**Background**

Pharmacies that pick packs by hand from shelf walls want to run picking through the night. They need a six-axis picking arm with a suction tool that travels along the shelves on a floor rail and hands packs to a counter behind it. The cell is fenced.

**Goals**

- Carry 10 kg at the tool face, tool included, with its centre of mass up to 100 mm ahead of the face and 50 mm off its axis.
- Reach 1.2 m from shoulder axis to wrist centre, and bring the wrist within 250 mm of that axis, so that the arm can change sides in a narrow aisle.
- Travel 2.5 m between limit switches at 1 m/s.
- Pick packs of up to 0.5 kg from compartments 250 mm deep, with 120 mm clear above the pack.
- Changing a backup battery must not lose the arm's zero positions.

**Constraints**

- Volume: 200 a year.
- Floor strip for rail and carriage: 4.5 x 1.2 m, uneven by up to 10 mm either way.
- Mass: 650 kg at most, without the cabinet.
- Indoors, with carton dust.
- A cabinet beside the rail supplies 200 V three-phase, 24 V and air at 6 bar.
- Tool face: ISO 9409-1-50-4-M6.
- Safety to ISO 10218-1. No axis may drop when power fails, and the carriage must stop before the rail's ends.
- Cost aim: 30,000 euros for parts and labour, without the cabinet.
- The maker builds robots and handling equipment. It has machining, sheet metal, welding, moulding, painting and assembly shops, and regular suppliers of castings, forgings, extrusions, pressings, coatings, harnesses and drive parts. Its largest milling table takes 2,440 x 1,220 mm.

# The design

## What the arm has to hold

The worst case is the arm level and straight with 10 kg. I choose links of 760 and 630 mm. That gives 1,390 mm to the wrist, and at the required 1.2 m the elbow is still bent 61° from straight. The load sits 125 + 100 mm beyond the wrist.

With link masses estimated at 15, 8, 5 and 4 kg, the shoulder carries 9.81 × (15×0.48 + 8×0.78 + 5×1.2 + 4×1.43 + 10×1.615) = 405 N m. The same sum about the elbow gives 133 N m.

## Folding past itself, and the other main choices

| Choice | Taken | Rejected, and why |
|---|---|---|
| Elbow | Upper arm and forearm in planes 137 mm apart | Both in one plane: an elbow that stops at 150° leaves the wrist √(760² + 630² − 2×760×630×cos 30°) = 381 mm from the shoulder; 250 is allowed |
| Rail drive | Rack and pinion | Ball screw 32 with 20 mm lead: needs 3,000 rpm, but whirling limits it to 15.1×10⁷×28/3,400² = 370 rpm |
| Bed | Welded box section with milled seats | Solid 40 mm plate, 4.0 x 0.48 m: 600 kg before anything stands on it |
| Links | Extruded tube between short castings | Full-length castings: larger patterns and cores, against the cost aim |

The forearm passes the upper arm with 42 mm between the tubes (137 − 55 − 40). Once the shoulder's conduit loop is laid clear of the forearm, the wrist comes within 760 − 630 = 130 mm of the shoulder axis.

## Six joints and a carriage

Each arm joint is a hollow strain wave reducer with its own crossed roller bearing, so gear and bearing share one bored seat. Motor torque × ratio × 0.75 must cover the load:

| Axis | Needs, N m | Motor and gearing give | Joint rated |
|---|---|---|---|
| J1 | no weight; acceleration only | 2.39×120×0.75 = 215 | 200, peak 500 |
| J2 | 405 | 3.82×160×0.75 = 458 | 450, peak 700 |
| J3 | 133 | 1.91×120×0.75 = 172 | 170, peak 300 |
| J4 | 98×0.279 + 5 = 32 | 0.64×100×0.75 = 48 | 35, peak 80 |
| J5 | 98×0.23 + 2 = 25 | 0.48×125×0.75 = 45 | 30, peak 70 |
| J6 | 98×0.05 = 5 | 0.32×80×0.75 = 19 | 15, peak 40 |

- **J1** has a frameless motor under its reducer, which leaves the axis open for cables.
- **J2, J3 and J6** have keyed servos in line with the reducer.
- **J4** must stay hollow, so its servo lies beside the barrel and drives through a 1:1 toothed belt.
- **J5**: a motor 100 mm long in line with this joint would stick out towards the upper arm. It lies in the forearm tube instead and drives through bevel gears of 36:45.

**The carriage** weighs about 250 kg with the arm. The 60 mm pinion turns at 318 rpm at 1 m/s, and the motor at 3,180 through a 10:1 gearbox. A bearing beside the pinion takes the tooth force off the gearbox. At 1,200 N the carriage stops in 250×1²/(2×1,200) = 0.104 m. With 30 mm for reaction that makes 134 mm, so the limits trip 150 mm before the buffers.

**Structure.** The upper tube is 110 x 4 mm. Across its pin holes the section modulus is 28,800 mm³, so 405 N m gives 14 MPa. With the arm held still, a guide carriage sees at most 405/0.41 + 2,450/2 = 2.2 kN against a rating of 26.5 kN. Under that load a 100 x 100 x 4 beam sags 0.02 mm between feet 610 mm apart.

## A four-metre bed on a 2.4-metre table

The bed is two welded sections, 2,108 and 1,868 mm long, bolted and pinned flange to flange. Guides and racks run across the joint. Each section is stress relieved before its seats are milled in one set-up, because welding would pull finished seats out of line. Jack screws and studs at 14 feet level the bed by 12 mm either way.

## Reaching into a compartment

The wand puts its cup 330 mm from the flange axis, 283 mm beyond the side of the hand. Cup, wand and hose take about 98 mm above the pack. At 0.8 bar below atmosphere, the cup's 23 mm opening holds 0.08 N/mm² × 415 mm² = 33 N, against 5 N of pack.

## Materials and processes at 200 a year

Milled from solid, the shoulder alone would start as a block of about 24 kg. Sand casting needs only a pattern and one core for each housing, and asks for draft, a flat parting and stock on machined faces.

| Pieces | Material | Process |
|---|---|---|
| Pedestal, shoulder, sockets, elbow, wrist, hand | aluminium A356 | sand cast, machined |
| Link tubes | aluminium 6063-T6 | extruded, sawn, ends bored |
| Tube rings, turntable, J1 housing, elbow flange | aluminium 6061-T6 | turned |
| Wand, motor plate, belt cover | aluminium 6061-T6 | milled |
| Shafts, motor hubs, tool flange | 42CrMo4 | turned |
| Beams, seats, feet, deck | S235 | sawn or laser cut, welded, machined |
| Risers | ductile iron | sand cast, milled |
| Rail cover | aluminium 5052-H32 | punched, folded |
| Brackets and guards | sheet steel | laser cut, folded |

Reducers, motors, gearbox, guides, racks, gears, belt, bearings, seals, energy chain, grease pump, valve and ejector are bought.

## Wires that twist, loops that bend

The supply cables run in an energy chain beside the rail. The arm's harness goes up through J1, round J2 and J3 in conduit loops, and through J4 and J5 in sleeves. J1 twists it by 180° over 283 mm, or 640° a metre. J5 twists it by 120° over 108 mm, or 1,110° a metre. Loose fine wires with small screened pairs are chosen for this.

Two lithium cells feed the arm's encoders through a diode each, so either can be changed while the other holds the zeros.

## Assembly and service

1. Set the bed sections on their pads, level, bolt, ream and pin them. Fit guides, racks and cover.
2. Lower the deck, fit the rail drive and set its mesh in the slotted holes.
3. Tie the harness to its bar, set the pedestal over it and lower J1 in as a unit.
4. Build each joint outward, laying the harness while the housing is open.
5. Fit the wand and supply lines, test the brakes and set the zeros with a 4 mm gauge.

The harness parts at plugs behind the upper arm's hub and under the belt cover, so a worn loop can be replaced without stripping the whole arm.

## Check against the brief

| Target | Verdict |
|---|---|
| 10 kg at the stated offset | With the arm held still, torque is met at J1, J3, J5 and J6. It isn't shown yet at J2, at 90% of rating, and J4, at 92%, since the link masses are estimates: they are to be weighed, and the torque for acceleration added. Tilting load on the reducers' bearings to be worked out |
| Reach 1.2 m; wrist within 250 mm | Reach met: 1,390 mm. Fold missed as yet: 130 mm between the axes, but the shoulder's conduit loop reaches into the forearm's plane and must first be laid clear of it |
| Travel 2.5 m at 1 m/s | Met: 2,806 mm between limit trips; 1 m/s takes 3,180 rpm, and the motor may turn at 4,500 |
| Packs, 250 mm deep, 120 mm clear | Met: 283 and about 98 mm; grip to be tested on real cartons |
| Zeros kept through a battery change | Met by the two cells |
| Strip 4.5 x 1.2 m | Met: 4.0 x 1.01 m |
| Floor ±10 mm | Met for the bed: ±12 mm. The floor pads under the chain's trough can differ by 20 mm, so the rail needs shims for up to 20 mm, with M3 screws of up to 30 mm to match; neither is in the model yet |
| 650 kg | Met on estimate: budget 490 kg, the pieces add up to about 557 |
| Carton dust | To be tested. Joints have lip seals and the guides a cover, but the rack lies outside it; if dust cakes on its greased teeth, it needs a cover or wiper of its own |
| Supply and tool face | Met: 200 V motors, 24 V brakes and valve, air at 6 bar; four M6 on a 50 mm circle, 31.5 mm pilot, 6 mm dowel |
| No axis drops; stop before the ends | Every axis has a spring brake; holding and stopping distance to be tested |
| ISO 10218-1 | Missed as yet: the tight conduit loops could break the arm's earth wire. The rest is to be assessed with the cabinet and fence |
| 30,000 euros | Not costed: part prices and working hours are still to be added up. Tube links, sand castings and the welded bed serve it |

Weak spots that are still open:

- At one end of their ranges the conduit loops bend on an estimated 45 and 36 mm, where 85 is usual. They are wear parts, but they carry 200 V beside the arm's earth wire, and bends this tight could break both and leave a housing live. Before release both loops must be laid anew, so that they bend on at least 85 mm and clear the forearm as it folds. To be worked out are the conduits' lengths, the places of their clamps and fittings, and the ranges of J2 and J3, which may give up whatever reach and fold do not need. This is not yet done in the model, which still has both loops with the tight bends.
- The vacuum hose bends on about 7 mm, where 12 is usual. It must be laid anew on at least 12 mm, if need be with an elbow fitting at the cup, and stay within the 120 mm above the pack.
- The joint ranges include the deck, the rail motor and the floor, so zones must still be set in the controller to keep the arm off them.

design.py (build123d, millimetres) builds the pieces and their assembly, and ends with product, the parts list, where each made piece names the folder of its shop programs. Its other words: bodies: what moves as one, the first standing still; joins: how the copies of a body hold; joints: a tree, each at 0 in the pose drawn; stops: copies that meet at the end of a range; loops: pins that close a linkage; couples: gears, screws, belts and cables; order: each copy with the way it comes from, and how far; show: about six seconds of the product at work; stands: false if it is held, hung or bolted down; mounted: what a wall, door or bench holds; limp: a chain's hinge; yearly: how many are made in a year; spec: the ratings, loads, sizes and flows of such a product; drives: what moves each axis; tools: tool points with their payload; unit: two parts of one bought reducer or screw; harnesses: wires and cables with their ends, holds and runs, cut to length. Part 1 of 6:

FILE: design.py
"""Six-axis fold-through arm with a suction wand, on a rack-driven floor rail."""
import math
from functools import cache
from typing import NamedTuple

from build123d import *


class Screws(NamedTuple):
    """A set of screws: thread, length, the thickness that they clamp, their places on the joint face, and the washer under each head."""
    m: int
    length: int
    grip: float
    points: tuple
    kind: str = "ISO4762"
    washer: tuple = (0, 0, 0)


class Reducer(NamedTuple):
    """A hollow strain wave unit with its crossed roller bearing. Heights count from the seat of its flange."""
    od: int
    body: int
    depth: float
    out_z: int
    out_d: int
    in_z: float
    in_d: int
    bore: int
    shaft: int
    seal: tuple  # shaft, bore and width of the joint's dust seal, a slim one made to order
    flange_screws: Screws
    output_screws: Screws
    input_screws: Screws


class Servo(NamedTuple):
    """An AC servo with brake and encoder. Heights count from its flange face."""
    frame: int
    length: int
    flange: int
    pilot: int
    pcd: int
    hole: float
    shaft: int
    reach: int
    key: int


def circle(pcd, count, start=0.0):
    turns = [math.radians(start + 360 * k / count) for k in range(count)]
    return tuple((pcd / 2 * math.cos(a), pcd / 2 * math.sin(a)) for a in turns)


def grid(xs, ys):
    return tuple((x, y) for x in xs for y in ys)


def row(pitch, count, middle=0.0):
    return tuple(middle + pitch * (k - (count - 1) / 2) for k in range(count))


def level(z, way=1, x=0, y=0):
    return Plane((x, y, z), x_dir=(1, 0, 0), z_dir=(0, 0, way))


def across(x, way=1, y=0, z=0):
    return Plane((x, y, z), x_dir=(0, way, 0), z_dir=(way, 0, 0))


def side(y, way=1, x=0, z=0):
    return Plane((x, y, z), x_dir=(-way, 0, 0), z_dir=(0, way, 0))


# Metric screws: pitch, clearance hole, head, counterbore, hexagon key
PITCH = {3: 0.5, 4: 0.7, 5: 0.8, 6: 1, 8: 1.25, 10: 1.5, 12: 1.75, 16: 2}
CLEARANCE = {3: 3.4, 4: 4.5, 5: 5.5, 6: 6.6, 8: 9, 10: 11, 12: 13.5}
HEAD = {3: 5.5, 4: 7, 5: 8.5, 6: 10, 8: 13, 10: 16, 12: 18, 16: 24}
COUNTERBORE = {3: 6.5, 4: 8, 5: 10, 6: 11, 8: 15, 10: 18, 12: 22}
HEX_KEY = {3: 2.5, 4: 3, 5: 4, 6: 5, 8: 6, 10: 8, 12: 10}
WASHER = {6: (6.4, 12, 1.6), 8: (8.4, 16, 1.6), 12: (13, 24, 2.5)}  # ISO 7089, hardened to 300 HV, under each cap head that bears on a casting
WASHER_SPOT = {6: 14, 8: 17, 12: 26}
SAFETY_WASHER = {4: (4.3, 7, 0.5), 6: (6.4, 10, 0.7)}  # serrated and conical, pressed flat; it locks an earth screw
FIT, WIDE_FIT = 0.03, 0.1  # play of a pilot in its bore, under 50 across and from there up
PRESS = 0.02  # interference of a press fit
FLOAT = 0.02  # play of a bearing's outer ring that slides in its seat
BOND = 0.15  # play of a bonded spigot
DRAFT = 2

# Axes
DECK_Z = 280
J1_FACE = 312  # above the deck
J2_RISE = 150
UPPER_ARM = 760
FOREARM = 630
UPPER_ASIDE = 118  # the planes of the links, along J2 from J1
FORE_ASIDE = 255
HAND_ASIDE = 115  # from the forearm
FLANGE_REACH = 125
WAND_REACH = 330
POSE = {"J1": 38, "J2": 24.5, "J3": 111.5, "J4": 0, "J5": 44, "J6": 38}
# The controller keeps the arm off the rail motor, the deck and the floor, which lie within these ranges.
LIMITS = {"J1": (-180, 180), "J2": (-130, 130), "J3": (-20, 380), "J4": (-180, 180), "J5": (-120, 120), "J6": (-360, 360)}  # J3 folds at 180

# Reducers and motors
# The flange screws go 2.6 diameters or more into the castings
SIZE_40 = Reducer(175, 140, 40, 30, 118, -48, 64, 46, 55, (160, 178, 7),
                  Screws(6, 30, 14, circle(158, 12, 15)), Screws(6, 20, 11, circle(88, 16)), Screws(4, 10, 4, circle(55, 6)))
SIZE_32 = Reducer(147, 115, 32.5, 25, 97, -39.5, 54, 36, 44, (130, 150, 6),
                  Screws(5, 25, 11, circle(132, 12, 15)), Screws(5, 16, 8, circle(72, 12)), Screws(4, 10, 4, circle(45, 6)))
SIZE_20 = Reducer(95, 74, 25.5, 19, 62, -31.5, 40, 21, 26, (85, 98, 5),
                  Screws(3, 16, 8, circle(84, 12, 15)), Screws(4, 16, 10, circle(46, 8)), Screws(3, 8, 4, circle(33, 6)))
SIZE_17 = Reducer(84, 64, 28.5, 20, 54, -33.5, 32, 19, 24, (72, 86, 6),
                  Screws(3, 16, 7, circle(74, 12, 15)), Screws(3, 12, 7, circle(40, 8, 22.5)), Screws(3, 8, 4, circle(25.5, 6)))
SEAL_GAP = 2  # between a housing's rim and the next link
WEAR_SLEEVE_T = 0.5  # a hardened sleeve on each aluminium link is the track of its lip seal
PILOT = 3  # depth of a centring
SERVO_1200 = Servo(80, 190, 10, 70, 90, 6.6, 19, 35, 6)
SERVO_600 = Servo(60, 150, 8, 50, 70, 5.5, 14, 30, 5)
SERVO_200 = Servo(60, 105, 8, 50, 70, 4, 14, 30, 5)  # its flange is tapped
SERVO_100 = Servo(40, 88, 5, 30, 46, 4.5, 8, 25, 3)
SERVO_150 = SERVO_100._replace(length=100)
KEY_STAND = {3: 1.2, 5: 2, 6: 2.5, 8: 3}  # a key's height above its shaft, DIN 6885
SET_SCREW = (4, 6)
J2_PRESSURE_RING, J5_PRESSURE_RING = (77, 101, 5), (33, 47, 2)  # steel, between the output screws' heads and the casting
J2_OUTPUT_SCREWS = SIZE_40.output_screws._replace(length=25, grip=SIZE_40.output_screws.grip + J2_PRESSURE_RING[2])
J5_OUTPUT_SCREWS = SIZE_17.output_screws._replace(length=14, grip=SIZE_17.output_screws.grip + J5_PRESSURE_RING[2])
# At each joint's zero a gauge enters both a slot in the housing's rim and a reamed hole in the next link
ZERO_PIN, ZERO_SLOT_DEPTH, ZERO_HOLE_DEPTH, ZERO_Z = 4, 2.5, 6, 6
LINK_DOWEL, LINK_DOWEL_DEPTH = (4, 12), 7  # it clocks the pieces of one link

# Rail bed
RAIL_LENGTH, RAIL_MIDDLE = 4000, 350
END_PLATE = (580, 206, 12)
END_ARCH = (220, 95)  # between the beams
BED_LENGTH = RAIL_LENGTH - 2 * END_PLATE[2]
BEAM, BEAM_WALL, BEAM_X, BEAM_Z = 100, 4, 220, 46
BEAM_TOP, BEAM_SIDE = BEAM_Z + BEAM, BEAM_X + BEAM / 2
CROSS_TUBE, CROSS_WALL, CROSS_LENGTH, VENT = 60, 3, 2 * BEAM_X - BEAM, 6
STATION_PITCH = 610
STATIONS = row(STATION_PITCH, 7, RAIL_MIDDLE)
FOOT, FOOT_X = (180, 120, 10), 300
GUSSET = (110, 85, 8)
JACK_X, JACK_Y = 360, 34
PAD, PAD_ANCHORS = (70, 176, 12), grid((0,), row(148, 2))  # the anchors stand clear of the foot
JACK_SCREWS = Screws(16, 65, 65, ((0, -JACK_Y),), "ISO4017")
HOLD_DOWN_STUDS = Screws(12, 70, FOOT[2], ((0, JACK_Y),), "ROD")  # with a nut on each side of the foot, which levels by 12 either way
# The bed is two welded sections, bolted and pinned flange to flange beside the middle feet; guides and racks bridge the joint. Each section is
# stress relieved and straightened to 1, and its three seats are then milled and drilled in one set-up on the gantry machine
BED_JOINT = 120  # from the rail's middle
NEAR_SPAN, FAR_SPAN = (-BED_LENGTH / 2, BED_JOINT), (BED_JOINT, BED_LENGTH / 2)
GROUND = 0.4  # stock on a ground face
BEAM_FLANGE_PLATE, BEAM_FLANGE_EAR, BEAM_FLANGE_WINDOW = 12, 44, 72
BEAM_FLANGE_T = BEAM_FLANGE_PLATE - GROUND
EAR_X = BEAM / 2 + 24
JOINT_SCREWS = Screws(12, 40, BEAM_FLANGE_T, grid((EAR_X,), row(60, 2)))
END_SCREWS = JOINT_SCREWS._replace(grip=END_PLATE[2])
JOINT_DOWEL = (8, 24)  # reamed through both flanges once the sections are level
SEAT_W, SEAT_BAR, SEAT_T, SEAT_END_GAP = 30, 20, 16, 1  # the rebate in each bar leaves a lip that guide or rack is drawn against
SEAT_TOP = BEAM_TOP + SEAT_T
GUIDE_X, GUIDE_LENGTH, GUIDE_W, GUIDE_H = 205, 3960, 23, 36  # size 25 profile rail
GUIDE_SEAT_XS = (-GUIDE_W / 2 - 1, GUIDE_W / 2)  # open edge and lip, from the guide's middle
GUIDE_SCREWS = Screws(6, 20, 13, grid((0,), row(60, 66)))
MODULE, PINION_TEETH, RACK_TEETH, RACK_W = 2, 30, 140, 24
RACK_PITCH = math.pi * MODULE
RACK_LENGTH = RACK_TEETH * RACK_PITCH
RACK_X = -284  # pitch line
RACK_YS = row(RACK_LENGTH, 4, -27 * RACK_PITCH)
RACK_HOLE_X = 14
RACK_SEAT_XS = (4, RACK_W - MODULE)  # open edge and lip, from the pitch line
# Each joint of the racks is set with a gauge rack. A rack's seven screws hold 11 kN by friction, against 1.2 kN of drive
RACK_SCREWS = Screws(6, 25, 17, grid((RACK_HOLE_X,), row(20 * RACK_PITCH, 7)))
RACK_ROW = RACK_SCREWS._replace(points=tuple((x, y + middle) for middle in RACK_YS for x, y in RACK_SCREWS.points))
COVER_W, COVER_TOP, COVER_T, COVER_LIP, COVER_GAP, COVER_HOLE = 480, 246, 3, 16, 1, 7  # a dust cover, not a walkway
COVER_LENGTH = RAIL_LENGTH / 2 - COVER_GAP
TREAD, TREAD_PITCH = (26, 4, 1.2), 50  # the lugs are embossed
SUPPORT_W, SUPPORT_FLANGE, SUPPORT_T, SUPPORT_HOLE_X, SUPPORT_HOLE_Y = 300, 56, 3, 125, 12
SUPPORT_Z = BEAM_Z + (BEAM + CROSS_TUBE) / 2
SUPPORT_H = COVER_TOP - COVER_T - SUPPORT_Z
COVER_SCREWS = Screws(5, 12, COVER_T, grid((-SUPPORT_HOLE_X, SUPPORT_HOLE_X), [y - RAIL_MIDDLE + SUPPORT_HOLE_Y for y in STATIONS[3:]]), "ISO7380")
SUPPORT_SCREWS = COVER_SCREWS._replace(grip=SUPPORT_T, points=grid(row(2 * SUPPORT_HOLE_X, 2), row(2 * SUPPORT_HOLE_Y, 2)))

# Energy chain and trough
CHAIN_X, CHAIN_W, CHAIN_H, CHAIN_INSIDE, CHAIN_PITCH, CHAIN_PIN, CHAIN_PLAY = 487, 126, 50, 100, 65, 14, 0.6
CHAIN_LINKS, CHAIN_LYING, CHAIN_BEND, CHAIN_BEND_LINKS = 57, 27, 34.25, 6  # in all, always at rest, before the bend, and in it
CHAIN_BACKLASH, CHAIN_PULL = 1, 0.06  # degrees of play at each pin, and how far the carriage draws the chain taut
CHAIN_MOVING_Y, CHAIN_RISE, CHAIN_END, CHAIN_CLAMP = -40, 249, 70, -55
CHAIN_FIXED_Y = CHAIN_MOVING_Y - CHAIN_PITCH * (2 * CHAIN_BEND + CHAIN_BEND_LINKS - 1 - CHAIN_LINKS)
LANES = {"Earth": (-44.5, 5), "Arm power": (-32, 15), "Arm signal": (-15.5, 12.5), "Air": (-3.5, 6), "Rail power": (8, 11), "Rail brake": (19.5, 6), "Rail encoder": (29.5, 8), "IO": (40, 7)}  # place and diameter
TROUGH_W, TROUGH_H, TROUGH_T, TROUGH_LENGTH = 156, 45, 2, 3 * STATION_PITCH
TROUGH_SHIFT = -155
TROUGH_YS = (STATIONS[2] + TROUGH_SHIFT, STATIONS[5] + TROUGH_SHIFT)
TROUGH_SCREWS = Screws(3, 8, TROUGH_T, grid(row(60, 2), row(STATION_PITCH, 3, -TROUGH_SHIFT)), "ISO10642")
TONGUE_SCREWS = TROUGH_SCREWS._replace(points=grid(row(60, 2, CHAIN_X - JACK_X), (0,)))
CHAIN_Z = PAD[2] + TROUGH_T
CHAIN_END_SCREWS = Screws(5, 12, 6, grid(row(110, 2), (CHAIN_CLAMP,)))

# Carriage
DECK_X, DECK_Y, DECK_T = (-448, 322), (-700, 170), 20
SKIRT_H, SKIRT_T = 78, 10
RISER_LENGTH, RISER_FOOT, RISER_X, RISER_POST, RISER_STOCK = 110, 18, (-42, 83), 42, 4  # x from the guide's middle
BLOCK_TOP = SEAT_TOP + GUIDE_H
RISER_H = DECK_Z - DECK_T + GROUND - BLOCK_TOP
POST_X = RISER_X[1] - RISER_POST / 2
LANE_W, LANE_XS = 50, row(2 * (GUIDE_X + POST_X), 2)  # ground under the welded deck for the risers
BUFFER_D, BUFFER_H, BUFFER_Z, BUFFER_PLATE = 44, 30, 31, (50, 2)
RISER_YS = (DECK_Y[0] + BUFFER_H + RISER_LENGTH / 2, DECK_Y[1] - BUFFER_H - RISER_LENGTH / 2)
TRAVEL = (RAIL_MIDDLE - BED_LENGTH / 2 - DECK_Y[0], RAIL_MIDDLE + BED_LENGTH / 2 - DECK_Y[1])
BLOCK_SCREWS = Screws(8, 25, 15, grid(row(57, 2), row(45, 2)))
DECK_SCREWS = Screws(10, 40, DECK_T - GROUND, grid((POST_X,), row(50, 2)), "ISO10642")
FIXTURE_HOLES = Screws(10, 20, 0, (*grid((300,), (-645, 70, 120)), *grid((-150,), (-150, 140)), (-120, -180)))  # left open for the user
DRIVE_X, DRIVE_Y = RACK_X - MODULE * PINION_TEETH / 2, -470
DRIVE_PLATE = (144, 230, 12)
DRIVE_Z = DECK_Z + DRIVE_PLATE[2]
DRIVE_SLOT, DRIVE_OPENING = 4, 84
DRIVE_WASHER = (10.5, 20, 2)
DRIVE_PLATE_SCREWS = Screws(10, 30, DRIVE_PLATE[2] + DRIVE_WASHER[2], grid(row(110, 2), row(200, 2)))
GEARBOX_D, GEARBOX_PILOT, GEARBOX_PILOT_H, GEARBOX_NECK, GEARBOX_SHAFT, GEARBOX_FRAME = 124, 80, 4, 45, 30, 166
GEARBOX_ZS = (44, 92, 144)  # tops of output housing, ring gear and motor adapter
GEARBOX_SCREWS = Screws(8, 25, DRIVE_PLATE[2], circle(104, 4, 45), "ISO10642")
RAIL_SERVO = Servo(148, 380, 16, 110, 165, 11, 24, 45, 8)
RAIL_MOTOR_SCREWS = Screws(10, 30, RAIL_SERVO.flange, circle(RAIL_SERVO.pcd, 4, 45))
RAIL_SOCKETS = (205, 290, 352)  # power, brake and encoder, above the motor's flange
PINION_W, PINION_H = 26, 40
PINION_Z = SEAT_TOP + 1
PINION_BEARING, PINION_BEARING_Z = (40, 62, 12), PINION_Z + PINION_H + 1  # 6908: it takes the tooth force off the gearbox
QUILL_D, QUILL_FLANGE, QUILL_FLANGE_T, QUILL_LENGTH = 74, 88, 9, 89
OILER_Y, OILER_TEETH, OILER_AXLE = -400, 18, 12
OILER_X = RACK_X - MODULE * OILER_TEETH / 2
PINION_GUARD_XS, PINION_GUARD_YS, PINION_GUARD_H, PINION_GUARD_T, PINION_GUARD_LIP = (-434, -294), (-515, -305), 116, 2, 22
PINION_GUARD_SCREWS = Screws(5, 10, PINION_GUARD_T, grid((-410, -315), (PINION_GUARD_YS[0] - 13, PINION_GUARD_YS[1] + 13)))
RING_TERMINAL_T = 1
EARTH_M4, EARTH_M6 = (Screws(m, length, RING_TERMINAL_T, (), washer=SAFETY_WASHER[m]) for m, length in ((4, 10), (6, 12)))
DECK_EARTH = EARTH_M6._replace(points=((305, -185),))
BED_EARTH = EARTH_M6._replace(points=((-50, 36),))  # on a foot plate
PUMP_X, PUMP_Y = 227, -430
PUMP_SCREWS = Screws(6, 20, 5, grid(row(124, 2), (-112, 72)))
MANIFOLD_X, MANIFOLD_Y = 112, -545
MANIFOLD_SCREWS = Screws(5, 35, 26, grid((0,), row(56, 2)))
GREASE_HOLE, GREASE_SLOT = (299, -574), (18, 22)
# Screwed clamps take three grease lines across under the deck, 6.8 above the cover's lugs, and two along the right skirt
LINE_D, LINE_XS, LINE_CLAMP = 4, row(5.5, 3), (29, 10, 6)
LINE_CLAMP_SCREWS = Screws(4, 10, 3, ((14, 0),), "ISO7380")
CLAMP_LANE, CLAMP_ROW_Y = 268, -340
DECK_CLAMPS_AT = [(CLAMP_LANE, -450, 180), *[(x, CLAMP_ROW_Y, -90) for x in row(-100, 5)], *[(-CLAMP_LANE, y, 0) for y in (-410, -260, -130)]]  # x, y and the way to the screw
SKIRT_CLAMP_YS, SKIRT_CLAMP_Z = row(120, 4, -300), 232
HOSE_CLIP, HOSE_CLIP_AT, HOSE_CLIP_TURN = (6, 10, 1.2), (129, -319), 103  # bore, width and band of the air hose's clip under the cables
HOSE_CLIP_SCREWS = Screws(4, 10, 2 * HOSE_CLIP[2], ((11, 0),), "ISO7380")
TOW_Y, TOW_W, TOW_T = CHAIN_MOVING_Y + CHAIN_CLAMP, 90, 6
TOW_SCREWS = Screws(8, 25, TOW_T, grid((303,), row(56, 2, TOW_Y)))
TOW_TOP = CHAIN_Z + CHAIN_RISE
GUARD_Y, GUARD_LENGTH, GUARD_W, GUARD_TOP, GUARD_T = -355, 420, 84, 276, 3
GUARD_SCREWS = Screws(5, 10, GUARD_T, grid(row(380, 2, GUARD_Y), (232,)))
SENSOR_YS, SENSOR_Z, SENSOR_X = (-545, -510, -60), 200, 299  # home, near limit and far limit
FLAG_W, FLAG_T = 170, 3
OVERRUN = 150
FLAG_YS = (SENSOR_YS[1] + TRAVEL[0] + OVERRUN - FLAG_W / 2, SENSOR_YS[2] + TRAVEL[1] - OVERRUN + FLAG_W / 2)
FLAG_SCREWS = Screws(4, 8, FLAG_T, grid(row(120, 2), (115,)))

# Pedestal and J1
PEDESTAL_D, PEDESTAL_WALL, PEDESTAL_FOOT, PEDESTAL_FOOT_T = 190, 7, 215, 18
J1_SEAT = J1_FACE - SIZE_40.out_z
J1_COLLAR, J1_PILOT, J1_PILOT_H, J1_CUP, J1_DEPTH = 50, 146, 10, 138, 100
PEDESTAL_H = J1_SEAT - J1_COLLAR
PEDESTAL_SCREWS = Screws(12, 35, 15, grid(row(176, 2), row(176, 2)), washer=WASHER[12])
PEDESTAL_DOWEL, PEDESTAL_DOWELS = 8, grid((-92,), row(110, 2))
# Four screws keep the reducer on the J1 housing, and eight go through both into the pedestal: the drive lifts out whole
J1_FLANGE_SCREWS = SIZE_40.flange_screws._replace(points=SIZE_40.flange_screws.points[::3])
J1_HOUSING_SCREWS = Screws(6, 80, J1_COLLAR + SIZE_40.flange_screws.grip, tuple(p for p in SIZE_40.flange_screws.points if p not in J1_FLANGE_SCREWS.points))
WINDOW_X, WINDOW_Z, WINDOW_BOSS, WINDOW = 102, 100, (124, 144), (96, 116)
PANEL_T = 5
PANEL_SCREWS = Screws(4, 12, PANEL_T, grid(row(108, 2), row(124, 2)))
SOCKET_Y, SOCKET_H, HOOD_H = -18, 29, 76
SOCKET_CUTOUT, SOCKET_FLANGE, SOCKET_BODY, SOCKET_INSERT = (86, 35), (113, 43), (93.5, 43), (84, 34)  # heavy-duty connector, size 16B
SOCKET_SCREWS = Screws(4, 8, 4, grid(row(103, 2), row(32, 2, SOCKET_Y)))
UNION_AT, UNION_THREAD, UNION_INSIDE, UNION_H, UNION_REACH = (32, -49), 10, 14, 16, 20  # the air's own way through the plate, M10 x 1
HOOD_SCREWS = Screws(4, 16, 8, grid((0,), row(54, 2)))
BOARD, BOARD_AT, BOARD_T, STANDOFF_H = (48, 44), (-19, 31), 1.6, 8
BOARD_SCREWS = Screws(3, 6, BOARD_T, grid(row(39, 2), row(35, 2)))
CELL_D, CELL_LENGTH, CELLS_AT, CELL_CLAMP_T, CELL_CLAMP_LENGTH = 14.5, 25, grid((26.5,), row(21, 2, 30)), 0.5, 40  # ER14250
CELL_PAD = (14, 10, 3)  # keeps the cell's ends off the metal
CELL_CLAMP_SCREWS = Screws(3, 5, CELL_CLAMP_T, grid(row(32, 2), (0,)))
# The tie bar stands on the deck in the pedestal. It holds the harness on J1's axis, and takes its twist off the service loop
TIE_BAR_XS, TIE_BAR_Y, TIE_BAR_H, TIE_BAR_T = (-16, 52), 6.2, 60, 2
BASE_TIE_Z, LOOP_TIE, TIE_SLOT, TIE_SLOT_PITCH = 48, (40, 18), (3, 7), 12
TIE_BAR_SCREWS = Screws(5, 10, TIE_BAR_T, grid(row(44, 2, sum(TIE_BAR_XS) / 2), (TIE_BAR_Y + 14,)))
STATOR_D, STATOR_STACK, STATOR_TOP, ROTOR_BORE = 115, 25, -63, 72  # frameless motor 115 x 25
STATOR_SEAT, STATOR_KEYWAY, WINDING_D = 115.25, 1.5, 106  # the stator is bonded in a thick film, keyed by a dowel and kept up by the end shield
STATOR_KEY = across(-J1_CUP / 2, -1, z=STATOR_TOP - STATOR_STACK / 2)
ROTOR_SHAFT, ROTOR_SHAFT_BORE, ROTOR_SHAFT_END, ROTOR_FLAT, ROTOR_FLAT_LENGTH = 40, 33, -176, 18.5, 59
J1_BEARING = (40, 62, 12)  # 6908
WAVE_WASHER = (52.3, 61.6, 0.7, 2.8)  # bore, diameter, sheet and working height; the bearing's outer ring floats on it
SHIELD_T, BRAKE_H, ENCODER_H, ENCODER_HUB = 18, 28, 22, 8
ROTOR_SCREWS = SIZE_40.input_screws._replace(length=45, grip=SIZE_40.in_z - STATOR_TOP + STATOR_STACK)
SHIELD_SCREWS = Screws(5, 20, 10, circle(127, 6, 30))
BRAKE_SCREWS = Screws(5, 35, BRAKE_H, circle(96, 3, 60))
ENCODER_SCREWS = Screws(3, 8, 3, circle(90, 3, 30))
STATOR_NOTCH, STATOR_LEAD_Z = 8, -92
TURNTABLE_T = 14
J1_SLEEVE = (30, 1.5, 228)  # diameter, wall and length
J1_SLEEVE_COLLAR, J1_LEAD_IN = (35, 2), (29, 2)  # it hangs by its collar, which holds it square on the turntable and clear of the rotor shaft

# Shoulder: x up, z along J2
J2_SEAT, J2_SEAT_DEPTH, J2_MOTOR, J2_SPOT, DRUM_D = 38, 29, -32, 120, 196
J2_FACE = J2_SEAT + SIZE_40.out_z
SHOULDER_FOOT = TURNTABLE_T - J2_RISE
SHOULDER_PILOT, SHOULDER_SPOT_H = 112, 40
SHOULDER_SCREWS = Screws(8, 25, 10, tuple(p for a in (63, 81, 99, 117, -40, -62, -118, -140) for p in circle(170, 1, a)), washer=WASHER[8])
SHOULDER_DOWEL = ((0, 85),)
SHOULDER_GLAND = (-106, -96)  # x, z
CONDUIT_THREAD, FITTING_THREAD, CONDUIT_D, GLAND_THREAD = 25, 6, 24.5, 12
J2_GLAND_Y, J2_GLAND_Z = 96, 2
DRUM_BOSS, DRUM_BOSS_D = side(101, x=-24, z=44), 18
STAY_Y, STAY_X, STAY_Z, STAY_T, STAY_REACH = 98, -104, -26, 5, 30  # pad of the conduit stay
STAY_RISE = 15  # degrees: its clamp points upward, and carries the loop close under the drum
STAY_SCREWS = Screws(5, 12, STAY_T, grid(row(16, 2), (0,)))
CLAMP = (44, 20, 36)  # conduit clamp
CLAMP_SCREWS = Screws(4, 35, CLAMP[2] - 6, grid(row(33, 2), (0,)))

# Upper arm: x along it, z along J2
HUB_D, HUB_H, HUB_BORE = 154, 86, 102
UPPER_TUBE, UPPER_WALL, UPPER_COLLAR, UPPER_PILOT, RING_T, SPIGOT = 110, 4, 130, 96, 7, 30
LOWER_COLLAR_X, UPPER_COLLAR_X = 120, -94
UPPER_TUBE_LENGTH = UPPER_ARM + UPPER_COLLAR_X - LOWER_COLLAR_X - 2 * RING_T
UPPER_RING_SCREWS = Screws(5, 20, RING_T, circle(120, 12, 15))
UPPER_RING_DOWEL = ((60, 0),)
TUBE_SKIM = 0.5  # the tubes' ends are bored true for their spigots
TUBE_PIN, TUBE_PIN_AT = (4, 8), 15
HUB_PAD_X, HUB_PAD_Z, HUB_PAD_D, HUB_EDGE = 70, 98, 28, 2  # the bracket's pad on the neck, and the chamfer of the hub's mouth
HUB_BRACKET_SCREWS = Screws(5, 16, STAY_T, grid(row(12, 2), (0,)))
HUB_BRACKET_FOLD, HUB_BRACKET_TILT, HUB_BRACKET_TAB, HUB_CLAMP_REACH = -41, 60, 30, 17
# The conduit goes on through the open hub to a bulkhead, which is bedded in sealant and shuts the neck. Behind it the harness and its plug pairs
# are tied to a lacing bar; the tube slides over both, and a rubber disc steadies the bar's far end
BULKHEAD_D, BULKHEAD_T, BULKHEAD_SINK, NECK_BORE, BULKHEAD_FITTING = 95, 6, 10, 70, (0, 6)
BULKHEAD_SCREWS = Screws(4, 14, BULKHEAD_T, circle(81, 4, 45))
HUB_EARTH = EARTH_M4._replace(points=grid(row(52, 2), (-12,)))
LACING_BAR, LACING_LENGTH, LACING_Y, LACING_TIES = 10, 550, -26, (60, *row(100, 4, 345))
LACING_SCREW = Screws(5, 20, BULKHEAD_T, ((0, 0),))
STEADY_T, STEADY_WINDOW, STEADY_SQUEEZE = 8, 32, 0.6
J3_SEAT, J3_SEAT_DEPTH, J3_MOTOR, J3_SPOT, J3_HUB_D = 150, 24, -62, 84, 162
J3_FACE = J3_SEAT + SIZE_32.out_z
SOCKET_GLAND = (58, -72)  # x, z
J3_GLAND = side(-68, -1, x=-56, z=-44)

# Elbow: x along the forearm, z along J3
ELBOW_FLANGE_D, ELBOW_FLANGE_T, ELBOW_PILOT = 152, 14, 92
ELBOW_FOOT = J3_FACE + ELBOW_FLANGE_T - FORE_ASIDE
ELBOW_SCREWS = Screws(6, 25, 10, tuple(p for a in (66, 82, 98, 114) for p in circle(138, 2, a)), washer=WASHER[6])
ELBOW_DOWEL = ((-69, 0),)
BARREL_D, BARREL_REAR, BARREL_MOUTH, J4_SEAT = 110, -84, 86, 137
J4_FACE = J4_SEAT + SIZE_20.out_z
BOX_W, BOX_TOP, BOX_FRONT, BOX_WALL, BOX_BLEND = 84, 104, 70, 8, 8.5
BELT_PITCH, BELT_TEETH, BELT_W, PULLEY_TEETH = 3, 85, 9, 44  # 255-3M
BELT_SPAN = (BELT_TEETH - PULLEY_TEETH) * BELT_PITCH / 2
PULLEY_R = PULLEY_TEETH * BELT_PITCH / 2 / math.pi
PULLEY_W = BELT_W + 4
# At the barrel's rear end lie in turn the motor plate on its ledge, the belt, the sleeve plate, and under the cover the harness's plugs
MOTOR_PLATE_T, MOTOR_PLATE_SINK, LEDGE_BORE, LEDGE_T, BELT_SLOT = 8, 34, 68, 15, 2
J4_BEARING = (25, 37, 7)  # 6805
PULLEY_Z = MOTOR_PLATE_T + 8  # from the ledge
J4_SHAFT_BORE, J4_FLAT, J4_FLAT_LENGTH = 19.5, 11.7, 20
LEDGE_X = BARREL_REAR + MOTOR_PLATE_SINK
J4_SHAFT_END = LEDGE_X - PULLEY_Z - PULLEY_W - J4_SEAT
LEAD_TUBE, LEAD_TUBE_AT, LEAD_TUBE_SINK = (12, 1, 38), (-31, 15), 6  # it takes the motor's leads past the belt
ACCESS_PLUG = (8, 8)  # shuts the key's way to the shaft pulley's set screw
MOTOR_PLATE_SCREWS = Screws(4, 16, MOTOR_PLATE_T, tuple(p for a in (10, 180, 230, 310) for p in circle(77, 1, a)))
SLEEVE_PLATE_T, SLEEVE_PLATE_SPIGOT = 5, 2
SLEEVE_PLATE_SCREWS = Screws(4, 12, SLEEVE_PLATE_T, circle(97, 2), "ISO10642")
ELBOW_EARTH = EARTH_M4._replace(points=grid(row(16, 3), (-32,)))
TIE_POST, TIE_POST_H = Screws(4, 6, 0, ((-11, 34),)), 25
MOTOR_TIE_POST = TIE_POST._replace(points=((-22.5, 21),))
BELT_COVER_H, BELT_CAP_H, BELT_COVER_WALL, BELT_CAP_EDGE, BELT_COVER_ROOM = 31, 47, 4, 6, 84
BELT_COVER_SCREWS = Screws(4, 30, 17, (*circle(97, 2, 35), *circle(97, 2, -35), *grid(row(67, 2), (95,))))
BELT_COVER_THREADS = BELT_COVER_SCREWS._replace(grip=BELT_COVER_SCREWS.grip + SLEEVE_PLATE_T)
J4_MOTOR_SCREWS = Screws(4, 16, MOTOR_PLATE_T, circle(SERVO_200.pcd, 4, 45))
J4_SLEEVE, J4_JOURNAL = (18, 1, 258), (17.8, 12)
# The sleeve's end turns with the forearm, 37 rpm at most, in a bush in the sleeve plate; pressed in, the bush leaves it 0.2 of play
SLEEVE_BEARING, SLEEVE_SEAT = (18.12, 20.12, 8), 20

# Forearm and wrist
FORE_TUBE, FORE_WALL, FORE_COLLAR, FORE_PILOT, FORE_BORE, ROOT_D, ROOT_T = 80, 4, 98, 72, 65, 106, 12
WRIST_COLLAR_X, WRIST_D, WRIST_BACK, WRIST_MOUTH, WRIST_CAP = -54, 94, -40, 50, 70
FORE_TUBE_X = J4_FACE + ROOT_T
FORE_TUBE_LENGTH = FOREARM + WRIST_COLLAR_X - RING_T - FORE_TUBE_X
WRIST_RING_SCREWS = Screws(4, 16, RING_T, circle(89, 8, 22.5))
WRIST_RING_DOWEL = ((44.5, 0),)
VALVE_X, EJECTOR_X, GROMMET_X, VALVE_FLAT = 180, 248, 128, 39.2  # along the tube
VALVE_PAD = (GROMMET_X - 12, EJECTOR_X + 34)
VALVE_SCREWS = Screws(3, 25, 22, grid(row(18, 2), (0,)))
BEVEL_TEETH, BEVEL_FACE, BEVEL_Z = (36, 45), 7, -3  # module 1
PINION_SHIM, GEAR_SHIM = (4, 8, 0.3), (19.5, 31.5, 0.5)  # their thicknesses are chosen to set the mesh
# A wall with a lip seal round the cable sleeve shuts the gears in their grease; the leads pass between wall and cap
GEAR_WALL_Z, GEAR_WALL_T, GEAR_SEAL = -29, 5, (16, 24, 4)
# A bronze carrier in the wall holds the seal and, right above it, the sleeve's plain bearing: diameter and top of its flange, seat and neck
CARRIER_FLANGE, CARRIER_SEAT, CARRIER_NECK, CARRIER_SEAL_Z, CARRIER_PLAY = (30, 1), (28, 9), (20, 17), 7, 0.08
GEAR_NIPPLE, GEAR_VENT = Screws(6, 5, 0, circle(39, 1, 45)), Screws(4, 5, 0, circle(39, 1, -45))
WRIST_EARTH, HAND_EARTH = EARTH_M4._replace(points=((-26, -8),)), EARTH_M4._replace(points=((-24.5, 0),))  # beside the motors
J5_MOTOR, J5_SEAT = -45, 48.5
J5_FACE = J5_SEAT + SIZE_17.out_z
J6_LEAD_HOLE = (0, -28, 9)
SMALL_MOTOR_SCREWS = Screws(4, 12, SERVO_100.flange, circle(SERVO_100.pcd, 2, 45))
WRIST_CAP_SCREWS = Screws(3, 8, 3, circle(59, 4, 45), "ISO10642")
J5_SLEEVE, J5_COLLAR, J5_LEAD_IN = (16, 2, 108), (20, 2), (14.5, 2)  # its collar stops it on the floor of the hand, and its taper opens the seal

# Hand: x along J6, z along J5
HAND_FOOT = J5_FACE - HAND_ASIDE
HAND_D, HAND_W, HAND_TOP, HAND_SIDE, HAND_MOUTH, HAND_BOSS = 93, 84, -63, 44, 58, 80
HAND_SIDE_MOUTH = 52
J6_SEAT, J6_MOTOR, J6_WALL = 79, 27, 8
J6_FACE = J6_SEAT + SIZE_17.out_z
HAND_CAP_SCREWS = Screws(3, 10, 4, circle(66, 6), "ISO10642")
HAND_LID_T = 4
HAND_LID_SCREWS = Screws(3, 10, HAND_LID_T, grid(row(56, 2), row(56, 2)), "ISO10642")
TOOL_FLANGE_D, TOOL_PILOT, TOOL_PCD, TOOL_DOWEL = 63, 31.5, 50, 6  # ISO 9409-1-50-4-M6
TOOL_FLANGE_H = FLANGE_REACH - J6_FACE
WAND_W, WAND_T = 24, 12
WAND_SLOT, WAND_SLOT_DEPTH = 2, 7  # the pilot centres the wand, and the dowel only clocks it in a radial slot
WAND_SCREWS = Screws(6, 14, 5.5, circle(TOOL_PCD, 4, 45))
J2_MOTOR_SCREWS = Screws(6, 20, SERVO_1200.flange, circle(SERVO_1200.pcd, 4, 45))
J3_MOTOR_SCREWS = Screws(5, 16, SERVO_600.flange, circle(SERVO_600.pcd, 4, 45))
ZERO_HOLES = {"J1": side(-PEDESTAL_D / 2, -1, z=ZERO_Z), "J2": side(HUB_D / 2 + 1, z=ZERO_Z), "J3": across(ELBOW_FLANGE_D / 2, z=ZERO_Z),
              "J4": across(ROOT_D / 2, z=ZERO_Z), "J5": side(HAND_BOSS / 2, z=HAND_FOOT + ZERO_Z), "J6": across(TOOL_FLANGE_D / 2, z=ZERO_Z)}

UP = (Align.CENTER, Align.CENTER, Align.MIN)
CUT = Mode.SUBTRACT


# ---------------------------------------------------------------- features

def outline(points, plane=Plane.XY):
    """A closed sketch. A third number rounds that corner, or chamfers it if it is negative."""
    if sum(a[0] * b[1] - a[1] * b[0] for a, b in zip(points, [*points[1:], points[0]])) < 0:
        points = points[::-1]
    with BuildSketch(plane) as sketch:
        Polygon(*[p[:2] for p in points], align=None)
        for x, y, size in [p for p in points if len(p) > 2]:
            corner = sketch.vertices().sort_by_distance((x, y, 0))[0]
            fillet(corner, size) if size > 0 else chamfer(corner, -size)
    return sketch.sketch


def turned(profile, plane=Plane.XY, mode=Mode.ADD):
    """Revolves a profile of (radius, height) about the plane's normal."""
    upright = Plane(plane.origin, x_dir=plane.x_dir, z_dir=-plane.y_dir)
    revolve(outline(profile, upright), Axis(plane.origin, plane.z_dir), mode=mode)


def rod(d, z0, z1, plane=Plane.XY, points=((0, 0),), mode=Mode.ADD):
    with Locations([plane.location * Pos(x, y, min(z0, z1)) for x, y in points]):
        Cylinder(d / 2, abs(z1 - z0), align=UP, mode=mode)


def bore(d, z0, z1, plane=Plane.XY, points=((0, 0),)):
    rod(d, z0, z1, plane, points, CUT)


def slab(w, h, z0, z1, r=0, plane=Plane.XY, points=((0, 0),), mode=Mode.ADD):
    with BuildSketch(plane.offset(z0)) as sketch:
        with Locations(*points):
            RectangleRounded(w, h, r) if r else Rectangle(w, h)
    extrude(sketch.sketch, amount=z1 - z0, mode=mode)


def slots(d, travel, angle, z0, z1, points):
    with BuildSketch(level(z0)) as sketch:
        with Locations(*points):
            SlotCenterToCenter(travel, d, rotation=angle)
    extrude(sketch.sketch, amount=z1 - z0, mode=CUT)


def from_below(screws):
    return screws._replace(points=[(x, -y) for x, y in screws.points])


def thread_depth(screws):
    return math.ceil(screws.length - screws.grip - screws.washer[2] + 1.5 * PITCH[screws.m])


def tap(screws, plane=Plane.XY, through=0):
    """Tapped holes below the joint face: through a wall, or blind with the drill going three pitches deeper."""
    bore(screws.m, -(through or thread_depth(screws)), 0, plane, screws.points)
    if not through:
        bore(screws.m - PITCH[screws.m], -thread_depth(screws) - 3 * PITCH[screws.m], 0, plane, screws.points)


def clear(screws, plane=Plane.XY, sink=0):
    """Clearance holes above the joint face, countersunk or counterbored; sink: the height of the metal over the heads' seats."""
    bore(CLEARANCE[screws.m], 0, screws.grip, plane, screws.points)
    if screws.kind == "ISO10642":
        with Locations([plane.location * Pos(x, y, screws.grip - 1.12 * screws.m) for x, y in screws.points]):
            Cone(0, 1.12 * screws.m + sink, 1.12 * screws.m + sink, align=UP, mode=CUT)
    elif sink:
        bore((WASHER_SPOT if screws.washer[2] else COUNTERBORE)[screws.m], screws.grip, screws.grip + sink, plane, screws.points)


def seat(unit, depth):
    """The bore for a reducer and for the lip seal in front of it."""
    rim, (_, seal, width) = unit.out_z - SEAL_GAP, unit.seal
    return [(0, rim), (seal / 2 + 0.6, rim), (seal / 2, rim - 0.6), (seal / 2, rim - width), (unit.od / 2 + 0.4, rim - width), (unit.od / 2 + 0.4, 0),
            (unit.body / 2, 0, -0.8), (unit.body / 2, -depth), (0, -depth)]


def nose(unit, sleeve=WEAR_SLEEVE_T):
    """A link's end on a reducer's output, from the pilot outward: its skirt carries the wear sleeve, or runs in the lip seal itself."""
    d, _, width = unit.seal
    r, end = d / 2 - sleeve, -SEAL_GAP - width
    return [(unit.out_d / 2, 0), (unit.out_d / 2, -PILOT, -0.5), (unit.body / 2 + 1, -PILOT), (unit.body / 2 + 1, end), (r, end, sleeve - 1), (r, 0)]


def zero_slot(unit, plane=Plane.XY):
    """The gauge's slot in the rim, along the x of the reducer's seat."""
    rim = unit.out_z - SEAL_GAP
    slab(16, ZERO_PIN, rim - ZERO_SLOT_DEPTH, rim, plane=plane, points=((unit.seal[1] / 2 + 5, 0),), mode=CUT)


def zero_hole(joint):
    bore(ZERO_PIN, -ZERO_HOLE_DEPTH, 2, ZERO_HOLES[joint])


def dowel_hole(points, plane):
    bore(LINK_DOWEL[0], -LINK_DOWEL_DEPTH, LINK_DOWEL_DEPTH, plane, points)


def recess(d, depth):
    """A centring bore with its lead-in."""
    return [(0, 0), (d / 2 + 0.5, 0), (d / 2, -0.5), (d / 2, -depth), (0, -depth)]


def section(x, half, z0, z1, n):
    """A casting's outline across x, drafted from the parting at y = 0. n: 2 is an ellipse, 4 nearly square."""
    middle, high, lean = (z0 + z1) / 2, (z1 - z0) / 2, math.copysign(math.tan(math.radians(DRAFT)) * min(n - 2, 1), z1 - z0)
    points = []
    for c, s in circle(2, 32):
        r = (abs(c) ** n + abs(s) ** n) ** (-1 / n)
        points.append(Vector(x, half * r * s, middle - (high - lean * abs(half * r * s)) * r * c))
    return Face(Wire([Edge.make_spline(points, periodic=True, parameters=list(range(33)))]))


def flowing(rows, mode=Mode.ADD):
    loft([section(*r) for r in rows], mode=mode)


def blend(part, radius):
    """Fillets the seam that the last feature made."""
    fillet(part.edges(Select.NEW), radius)


def folded(line, t, plane):
    """The section of a folded sheet: line is its middle, and each inside radius is one thickness."""
    points = [Vector(*p) for p in line]
    ways = [(b - a).normalized() for a, b in zip(points, points[1:])]
    left, right = [], []
    for p, before, after in zip(points, [ways[0], *ways], [*ways, ways[-1]]):
        shift = Vector(0, 0, 1).cross(before + after) * (t / 2 / (1 + before.dot(after)))
        turn = before.cross(after).Z
        radii = [(), ()] if abs(turn) < 1e-6 else [(t,), (2 * t,)] if turn > 0 else [(2 * t,), (t,)]
        left.append(((p + shift).X, (p + shift).Y, *radii[0]))
        right.append(((p - shift).X, (p - shift).Y, *radii[1]))
    return outline(left + right[::-1], plane)


# ---------------------------------------------------------------- rail bed

def box_tube(size, wall, length, plane):
    slab(size, size, -length / 2, length / 2, 2 * wall, plane)
    slab(size - 2 * wall, size - 2 * wall, -length / 2, length / 2, wall, plane, mode=CUT)


FLAG_SEATS = [across(BEAM / 2, y=y - RAIL_MIDDLE, z=-BEAM_Z - BEAM / 2) for y in FLAG_YS]


def bed_beam(span, flag_seat):
    with BuildPart() as beam:
        box_tube(BEAM, BEAM_WALL, span[1] - span[0] - 2 * BEAM_FLANGE_T, side(sum(span) / 2))
        tap(FLAG_SCREWS, flag_seat, through=BEAM_WALL)
    return beam.part


def make_near_beam():
    return bed_beam(NEAR_SPAN, FLAG_SEATS[0])


def make_far_beam():
    return bed_beam(FAR_SPAN, FLAG_SEATS[1])


def make_beam_flange():
    with BuildPart() as flange:
        slab(BEAM + BEAM_FLANGE_EAR, BEAM, 0, BEAM_FLANGE_T, 2 * BEAM_WALL, points=((BEAM_FLANGE_EAR / 2, 0),))
        slab(BEAM_FLANGE_WINDOW, BEAM_FLANGE_WINDOW, 0, BEAM_FLANGE_T, 2 * BEAM_WALL, mode=CUT)
        clear(JOINT_SCREWS)
        bore(JOINT_DOWEL[0], 0, BEAM_FLANGE_T, points=((EAR_X, 0),))
    return flange.part


def make_cross_tube():
    with BuildPart() as tube:
        box_tube(CROSS_TUBE, CROSS_WALL, CROSS_LENGTH, across(0))
        bore(VENT, -CROSS_TUBE / 2, 0)  # lets the air out in welding
    return tube.part


def within(screws, span):
    return screws._replace(points=[(x, y) for x, y in screws.points if span[0] < y < span[1]])


def seat_bar(span, xs, screws):
    (edge, lip), length, middle = xs, span[1] - span[0] - 2 * SEAT_END_GAP, sum(span) / 2
    with BuildPart() as bar:
        slab(SEAT_W, length, -SEAT_T, SEAT_BAR - SEAT_T, points=((edge + SEAT_W / 2, middle),))
        slab(SEAT_W, length, 0, SEAT_BAR, points=((lip - SEAT_W / 2, middle),), mode=CUT)
        tap(within(screws, span))
    return bar.part


def make_near_guide_seat():
    return seat_bar(NEAR_SPAN, GUIDE_SEAT_XS, GUIDE_SCREWS)


def make_far_guide_seat():
    return seat_bar(FAR_SPAN, GUIDE_SEAT_XS, GUIDE_SCREWS)


def make_near_rack_seat():
    return seat_bar(NEAR_SPAN, RACK_SEAT_XS, RACK_ROW)


def make_far_rack_seat():
    return seat_bar(FAR_SPAN, RACK_SEAT_XS, RACK_ROW)


END_PLATE_SEATS = [level(0, x=way * BEAM_X, y=BEAM / 2).rotated((0, 0, 90 + 90 * way)) for way in (-1, 1)]


def make_end_plate():
    (w, h, t), (arch, rise) = END_PLATE, END_ARCH
    ear, under = COVER_W / 2 + 3, COVER_TOP - COVER_LIP - 2 - BEAM_Z
    half = [(arch / 2, rise, 20), (arch / 2, -5, 5), (w / 2, -5, 5), (w / 2, h, 8), (ear, h, 3), (ear, under, 3)]
    with BuildPart() as plate:
        extrude(outline(half + [(-x, y, r) for x, y, r in half[::-1]]), amount=t)
        for flange in END_PLATE_SEATS:
            clear(END_SCREWS, flange)
    return plate.part


def make_foot_plate():
    with BuildPart() as plate:
        slab(FOOT[0], FOOT[1], 0, FOOT[2], 6, points=((FOOT_X - JACK_X, 0),))
        tap(JACK_SCREWS, level(FOOT[2]), through=FOOT[2])
        tap(BED_EARTH, level(FOOT[2]), through=FOOT[2])
        clear(HOLD_DOWN_STUDS)
    return plate.part


def make_gusset():
    w, h, t = GUSSET
    with BuildPart() as gusset:
        extrude(outline([(0, 0, -8), (w, 0), (w, 10), (12, h), (0, h)]), amount=t)
    return gusset.part


def make_floor_pad():
    with BuildPart() as pad:
        slab(PAD[0], PAD[1], 0, PAD[2], 6)
        tap(HOLD_DOWN_STUDS, level(PAD[2]), through=PAD[2])
        bore(11, 0, PAD[2], points=PAD_ANCHORS)
    return pad.part


def make_trough_pad():
    w, h, reach = PAD[0] / 2, PAD[1] / 2, CHAIN_X - JACK_X + 50
    half = [(-w, h, 6), (w, h, 6), (w, 15, 6), (reach, 15, 6)]
    with BuildPart() as pad:
        extrude(outline(half + [(x, -y, r) for x, y, r in half[::-1]]), amount=PAD[2])
        tap(HOLD_DOWN_STUDS, level(PAD[2]), through=PAD[2])
        bore(11, 0, PAD[2], points=PAD_ANCHORS)
        tap(TONGUE_SCREWS, level(PAD[2]), through=PAD[2])
    return pad.part


SUPPORT_LINE = [(SUPPORT_FLANGE / 2, SUPPORT_T / 2), ((SUPPORT_T - SUPPORT_FLANGE) / 2, SUPPORT_T / 2),
                ((SUPPORT_T - SUPPORT_FLANGE) / 2, SUPPORT_H - SUPPORT_T / 2), (SUPPORT_FLANGE / 2, SUPPORT_H - SUPPORT_T / 2)]

def make_cover_support():
    with BuildPart() as support:
        extrude(folded(SUPPORT_LINE, SUPPORT_T, across(0)), amount=SUPPORT_W / 2, both=True)
        clear(SUPPORT_SCREWS, level(SUPPORT_H - SUPPORT_T))
    return support.part


COVER_LINE = [((COVER_T - COVER_W) / 2, COVER_T - COVER_LIP), ((COVER_T - COVER_W) / 2, COVER_T / 2),
              ((COVER_W - COVER_T) / 2, COVER_T / 2), ((COVER_W - COVER_T) / 2, COVER_T - COVER_LIP)]
TREADS = [(x, y, 45 if (i + j) % 2 else -45) for i, x in enumerate(row(TREAD_PITCH, 9)) for j, y in enumerate(row(TREAD_PITCH, 39, RAIL_LENGTH / 4))]


def make_tread_cover():
    length, width, height = TREAD
    with BuildPart() as lug:
        with BuildSketch():
            SlotOverall(length + 2 * height, width + 2 * height)
        extrude(amount=height, taper=45)
    with BuildPart() as cover:
        extrude(folded(COVER_LINE, COVER_T, side(COVER_GAP / 2)), amount=COVER_LENGTH)
        bore(COVER_HOLE, 0, COVER_T, points=COVER_SCREWS.points)
        for z, mode in ((COVER_T, Mode.ADD), (0, CUT)):
            with Locations([Pos(x, y, z) * Rot(0, 0, turn) for x, y, turn in TREADS]):
                add(lug.part, mode=mode, clean=False)
    return cover.part


TROUGH_LINE = [((TROUGH_T - TROUGH_W) / 2, TROUGH_H), ((TROUGH_T - TROUGH_W) / 2, TROUGH_T / 2), ((TROUGH_W - TROUGH_T) / 2, TROUGH_T / 2), ((TROUGH_W - TROUGH_T) / 2, TROUGH_H)]


def make_chain_trough():
    with BuildPart() as trough:
        extrude(folded(TROUGH_LINE, TROUGH_T, side(0)), amount=(TROUGH_LENGTH - 1) / 2, both=True)
        clear(TROUGH_SCREWS)
        clear(CHAIN_END_SCREWS, level(0, y=CHAIN_FIXED_Y - TROUGH_YS[0]))
    return trough.part


FLAG_LINE = [(FLAG_T / 2, 103), (FLAG_T / 2, 140), (SENSOR_X - BEAM_SIDE - 3.5, 164), (SENSOR_X - BEAM_SIDE - 3.5, SENSOR_Z + 12)]


def make_limit_flag():
    with BuildPart() as flag:
        extrude(folded(FLAG_LINE, FLAG_T, side(0, -1)), amount=FLAG_W / 2, both=True)
        clear(FLAG_SCREWS, across(0))
    return flag.part


# ---------------------------------------------------------------- carriage

RISERS = [Pos(way * GUIDE_X, y, BLOCK_TOP) * Rot(0, 0, 90 - 90 * way) for way in (-1, 1) for y in RISER_YS]
BUFFER_STUD = Screws(8, 12, 0, ((0, 0),))
OILER_STUD = Screws(10, 16, 0, ((0, 0),))
DECK_THREADS = ((PEDESTAL_SCREWS, 0, 0), (DRIVE_PLATE_SCREWS, DRIVE_X, DRIVE_Y), (PUMP_SCREWS, PUMP_X, PUMP_Y),
                (MANIFOLD_SCREWS, MANIFOLD_X, MANIFOLD_Y), (TOW_SCREWS, 0, 0), (DECK_EARTH, 0, 0), (FIXTURE_HOLES, 0, 0), (OILER_STUD, OILER_X, OILER_Y))
PEDESTAL_SEAT = Plane(Rot(0, 0, 90))
DECK_CLAMPS = [Pos(x, y, DECK_Z - DECK_T + GROUND * (abs(x) == CLAMP_LANE)) * Rot(0, 0, turn) * Rot(180, 0, 0) for x, y, turn in DECK_CLAMPS_AT]
SKIRT_CLAMPS = [across(DECK_X[1] - SKIRT_T, -1, y, SKIRT_CLAMP_Z).location * Rot(0, 0, -90) for y in SKIRT_CLAMP_YS]
HOSE_CLIP_PLACE = Pos(*HOSE_CLIP_AT, DECK_Z) * Rot(0, 0, HOSE_CLIP_TURN)
DECK_FIXINGS = [(TIE_BAR_SCREWS, PEDESTAL_SEAT), (HOSE_CLIP_SCREWS, Plane(Pos(0, 0, -DECK_Z) * HOSE_CLIP_PLACE)),
                *[(LINE_CLAMP_SCREWS, Plane(Pos(0, 0, -DECK_Z) * place)) for place in DECK_CLAMPS]]


def make_deck():
    with BuildPart() as deck:
        slab(DECK_X[1] - DECK_X[0], DECK_Y[1] - DECK_Y[0], -DECK_T, 0, 3, points=((sum(DECK_X) / 2, sum(DECK_Y) / 2),))
        slab(LANE_W, DECK_Y[1] - DECK_Y[0], -DECK_T, GROUND - DECK_T, points=grid(LANE_XS, (sum(DECK_Y) / 2,)), mode=CUT)
        bore(DRIVE_OPENING, -DECK_T, 0, points=((DRIVE_X, DRIVE_Y),))
        slots(*GREASE_SLOT, 90, -DECK_T, 0, (GREASE_HOLE,))
        for riser in RISERS:
            clear(DECK_SCREWS, Plane(Pos(0, 0, RISER_H - DECK_Z) * riser))
        for screws, x, y in DECK_THREADS:
            tap(screws, level(0, x=x, y=y), through=DECK_T)
        tap(from_below(PINION_GUARD_SCREWS), level(-DECK_T, -1))
        bore(PEDESTAL_DOWEL, -DECK_T, 0, PEDESTAL_SEAT, PEDESTAL_DOWELS)
        for screws, face in DECK_FIXINGS:
            tap(screws, face)
    return deck.part


def make_left_skirt():
    with BuildPart() as skirt:
        slab(DECK_Y[1] - DECK_Y[0] - 6, SKIRT_H, 0, SKIRT_T, 2)
    return skirt.part


SKIRT_Y, SKIRT_Z = sum(DECK_Y) / 2, DECK_Z - DECK_T - SKIRT_H / 2
IO_BOX_Y, IO_BOX_Z = -330, 225
IO_BOX_SCREWS = Screws(4, 25, 18, grid(row(118, 2, IO_BOX_Y), (IO_BOX_Z,)))
SKIRT_CLAMP_SCREWS = LINE_CLAMP_SCREWS._replace(points=grid(SKIRT_CLAMP_YS, (SKIRT_CLAMP_Z - LINE_CLAMP_SCREWS.points[0][0],)))


def make_right_skirt():
    face = level(SKIRT_T, x=-SKIRT_Y, y=-SKIRT_Z)
    with BuildPart() as skirt:
        add(make_left_skirt())
        tap(GUARD_SCREWS, face, through=SKIRT_T)
        tap(IO_BOX_SCREWS, face, through=SKIRT_T)
        tap(SKIRT_CLAMP_SCREWS, face, through=SKIRT_T)
        bore(12, -SKIRT_T, 0, face, grid(SENSOR_YS, (SENSOR_Z,)))  # M12 x 1
    return skirt.part


def riser_skin():
    """As cast, with stock under the foot and on the post."""
    (x0, x1), low, high = RISER_X, -RISER_STOCK, RISER_H + RISER_STOCK
    with BuildPart() as skin:
        extrude(outline([(x0, low), (x1, low), (x1, high), (x1 - RISER_POST, high), (x1 - RISER_POST, RISER_FOOT, 4), (x0, RISER_FOOT, 4)], side(0, -1)),
                amount=RISER_LENGTH / 2, both=True, taper=1.2)
    return skin.part


def make_riser():
    with BuildPart() as riser:
        add(riser_skin())
        slab(2 * RISER_LENGTH, 2 * RISER_LENGTH, 0, RISER_H, mode=Mode.INTERSECT)
        clear(BLOCK_SCREWS, sink=RISER_FOOT)
        tap(DECK_SCREWS, level(RISER_H))
        for way in (-1, 1):
            tap(BUFFER_STUD, side(way * RISER_LENGTH / 2, way, x=POST_X, z=BUFFER_Z))
    return riser.part


def make_drive_plate():
    w, h, t = DRIVE_PLATE
    with BuildPart() as plate:
        slab(w, h, 0, t, 8)
        turned(recess(QUILL_FLANGE, QUILL_FLANGE_T), level(t), CUT)
        bore(QUILL_D + 1, 0, t)
        clear(GEARBOX_SCREWS, level(t, -1))
        slots(CLEARANCE[10] + 1, DRIVE_SLOT, 0, 0, t, DRIVE_PLATE_SCREWS.points)  # they set the mesh
    return plate.part


def make_pinion_quill():
    r, flange, inside = QUILL_D / 2, (QUILL_FLANGE + 2 * PRESS) / 2, (PINION_BEARING[1] + FLOAT) / 2
    with BuildPart() as quill:
        turned([(inside, 0), (flange, 0), (flange, -QUILL_FLANGE_T, -0.5), (r, -QUILL_FLANGE_T), (r, -QUILL_LENGTH, -1), (inside, -QUILL_LENGTH, -1)])
        turned(recess(GEARBOX_PILOT, GEARBOX_PILOT_H + 0.5), mode=CUT)
    return quill.part


PINION_GUARD_LINE = [(y + way * lip, -drop) for y, way in zip(PINION_GUARD_YS, (-1, 1))
                     for lip, drop in ((0, PINION_GUARD_H), (0, PINION_GUARD_T / 2), (PINION_GUARD_LIP, PINION_GUARD_T / 2))[::way]]


def make_pinion_guard():
    x0, x1 = PINION_GUARD_XS
    with BuildPart() as guard:
        extrude(folded(PINION_GUARD_LINE, PINION_GUARD_T, across(x0)), amount=x1 - x0)
        clear(PINION_GUARD_SCREWS, level(-PINION_GUARD_T))
    return guard.part


OILER_DROP = DECK_Z - DECK_T - SEAT_TOP - 2
OILER_W, OILER_RELIEF, OILER_BAR_Z, OILER_PORT_Z, OILER_OUTLET_Z = 20, (7.6, 3), -25, -55, 16 - OILER_DROP
OILER_SCREW = Screws(6, 12, 1.6, ((0, 0),))


def make_oiler_axle():
    r, shoulder = (OILER_AXLE - 0.06) / 2, OILER_W + 0.4 - OILER_DROP
    with BuildPart() as axle:
        turned([(0, OILER_STUD.length), (5, OILER_STUD.length, -1), (5, 0), (9, 0), (9, shoulder), (r, shoulder), (r, -OILER_DROP, -0.5), (0, -OILER_DROP)])
        turned([(OILER_RELIEF[0] / 2, 0), (6, 0), (6, OILER_RELIEF[1]), (OILER_RELIEF[0] / 2, OILER_RELIEF[1])], mode=CUT)
        tap(OILER_SCREW, level(-OILER_DROP, -1))
        bore(5, -OILER_DROP, OILER_PORT_Z + 3)  # the grease's way from its line to the felt
        bore(5, 0, 10, side(0, z=OILER_PORT_Z))  # M5
        bore(5 - PITCH[5], -4, 0, side(0, z=OILER_PORT_Z))
        bore(6, -10, 10, across(0, z=OILER_BAR_Z))  # for a tommy bar
        bore(2.5, -10, 10, across(0, z=OILER_OUTLET_Z))
    return axle.part


TOW_DROP = DECK_Z + TOW_T - TOW_TOP
TOW_LINE = [(-34, TOW_T / 2), (8, TOW_T / 2), (8 + TOW_DROP, TOW_T / 2 - TOW_DROP), (CHAIN_X + 73 - DECK_X[1], TOW_T / 2 - TOW_DROP)]
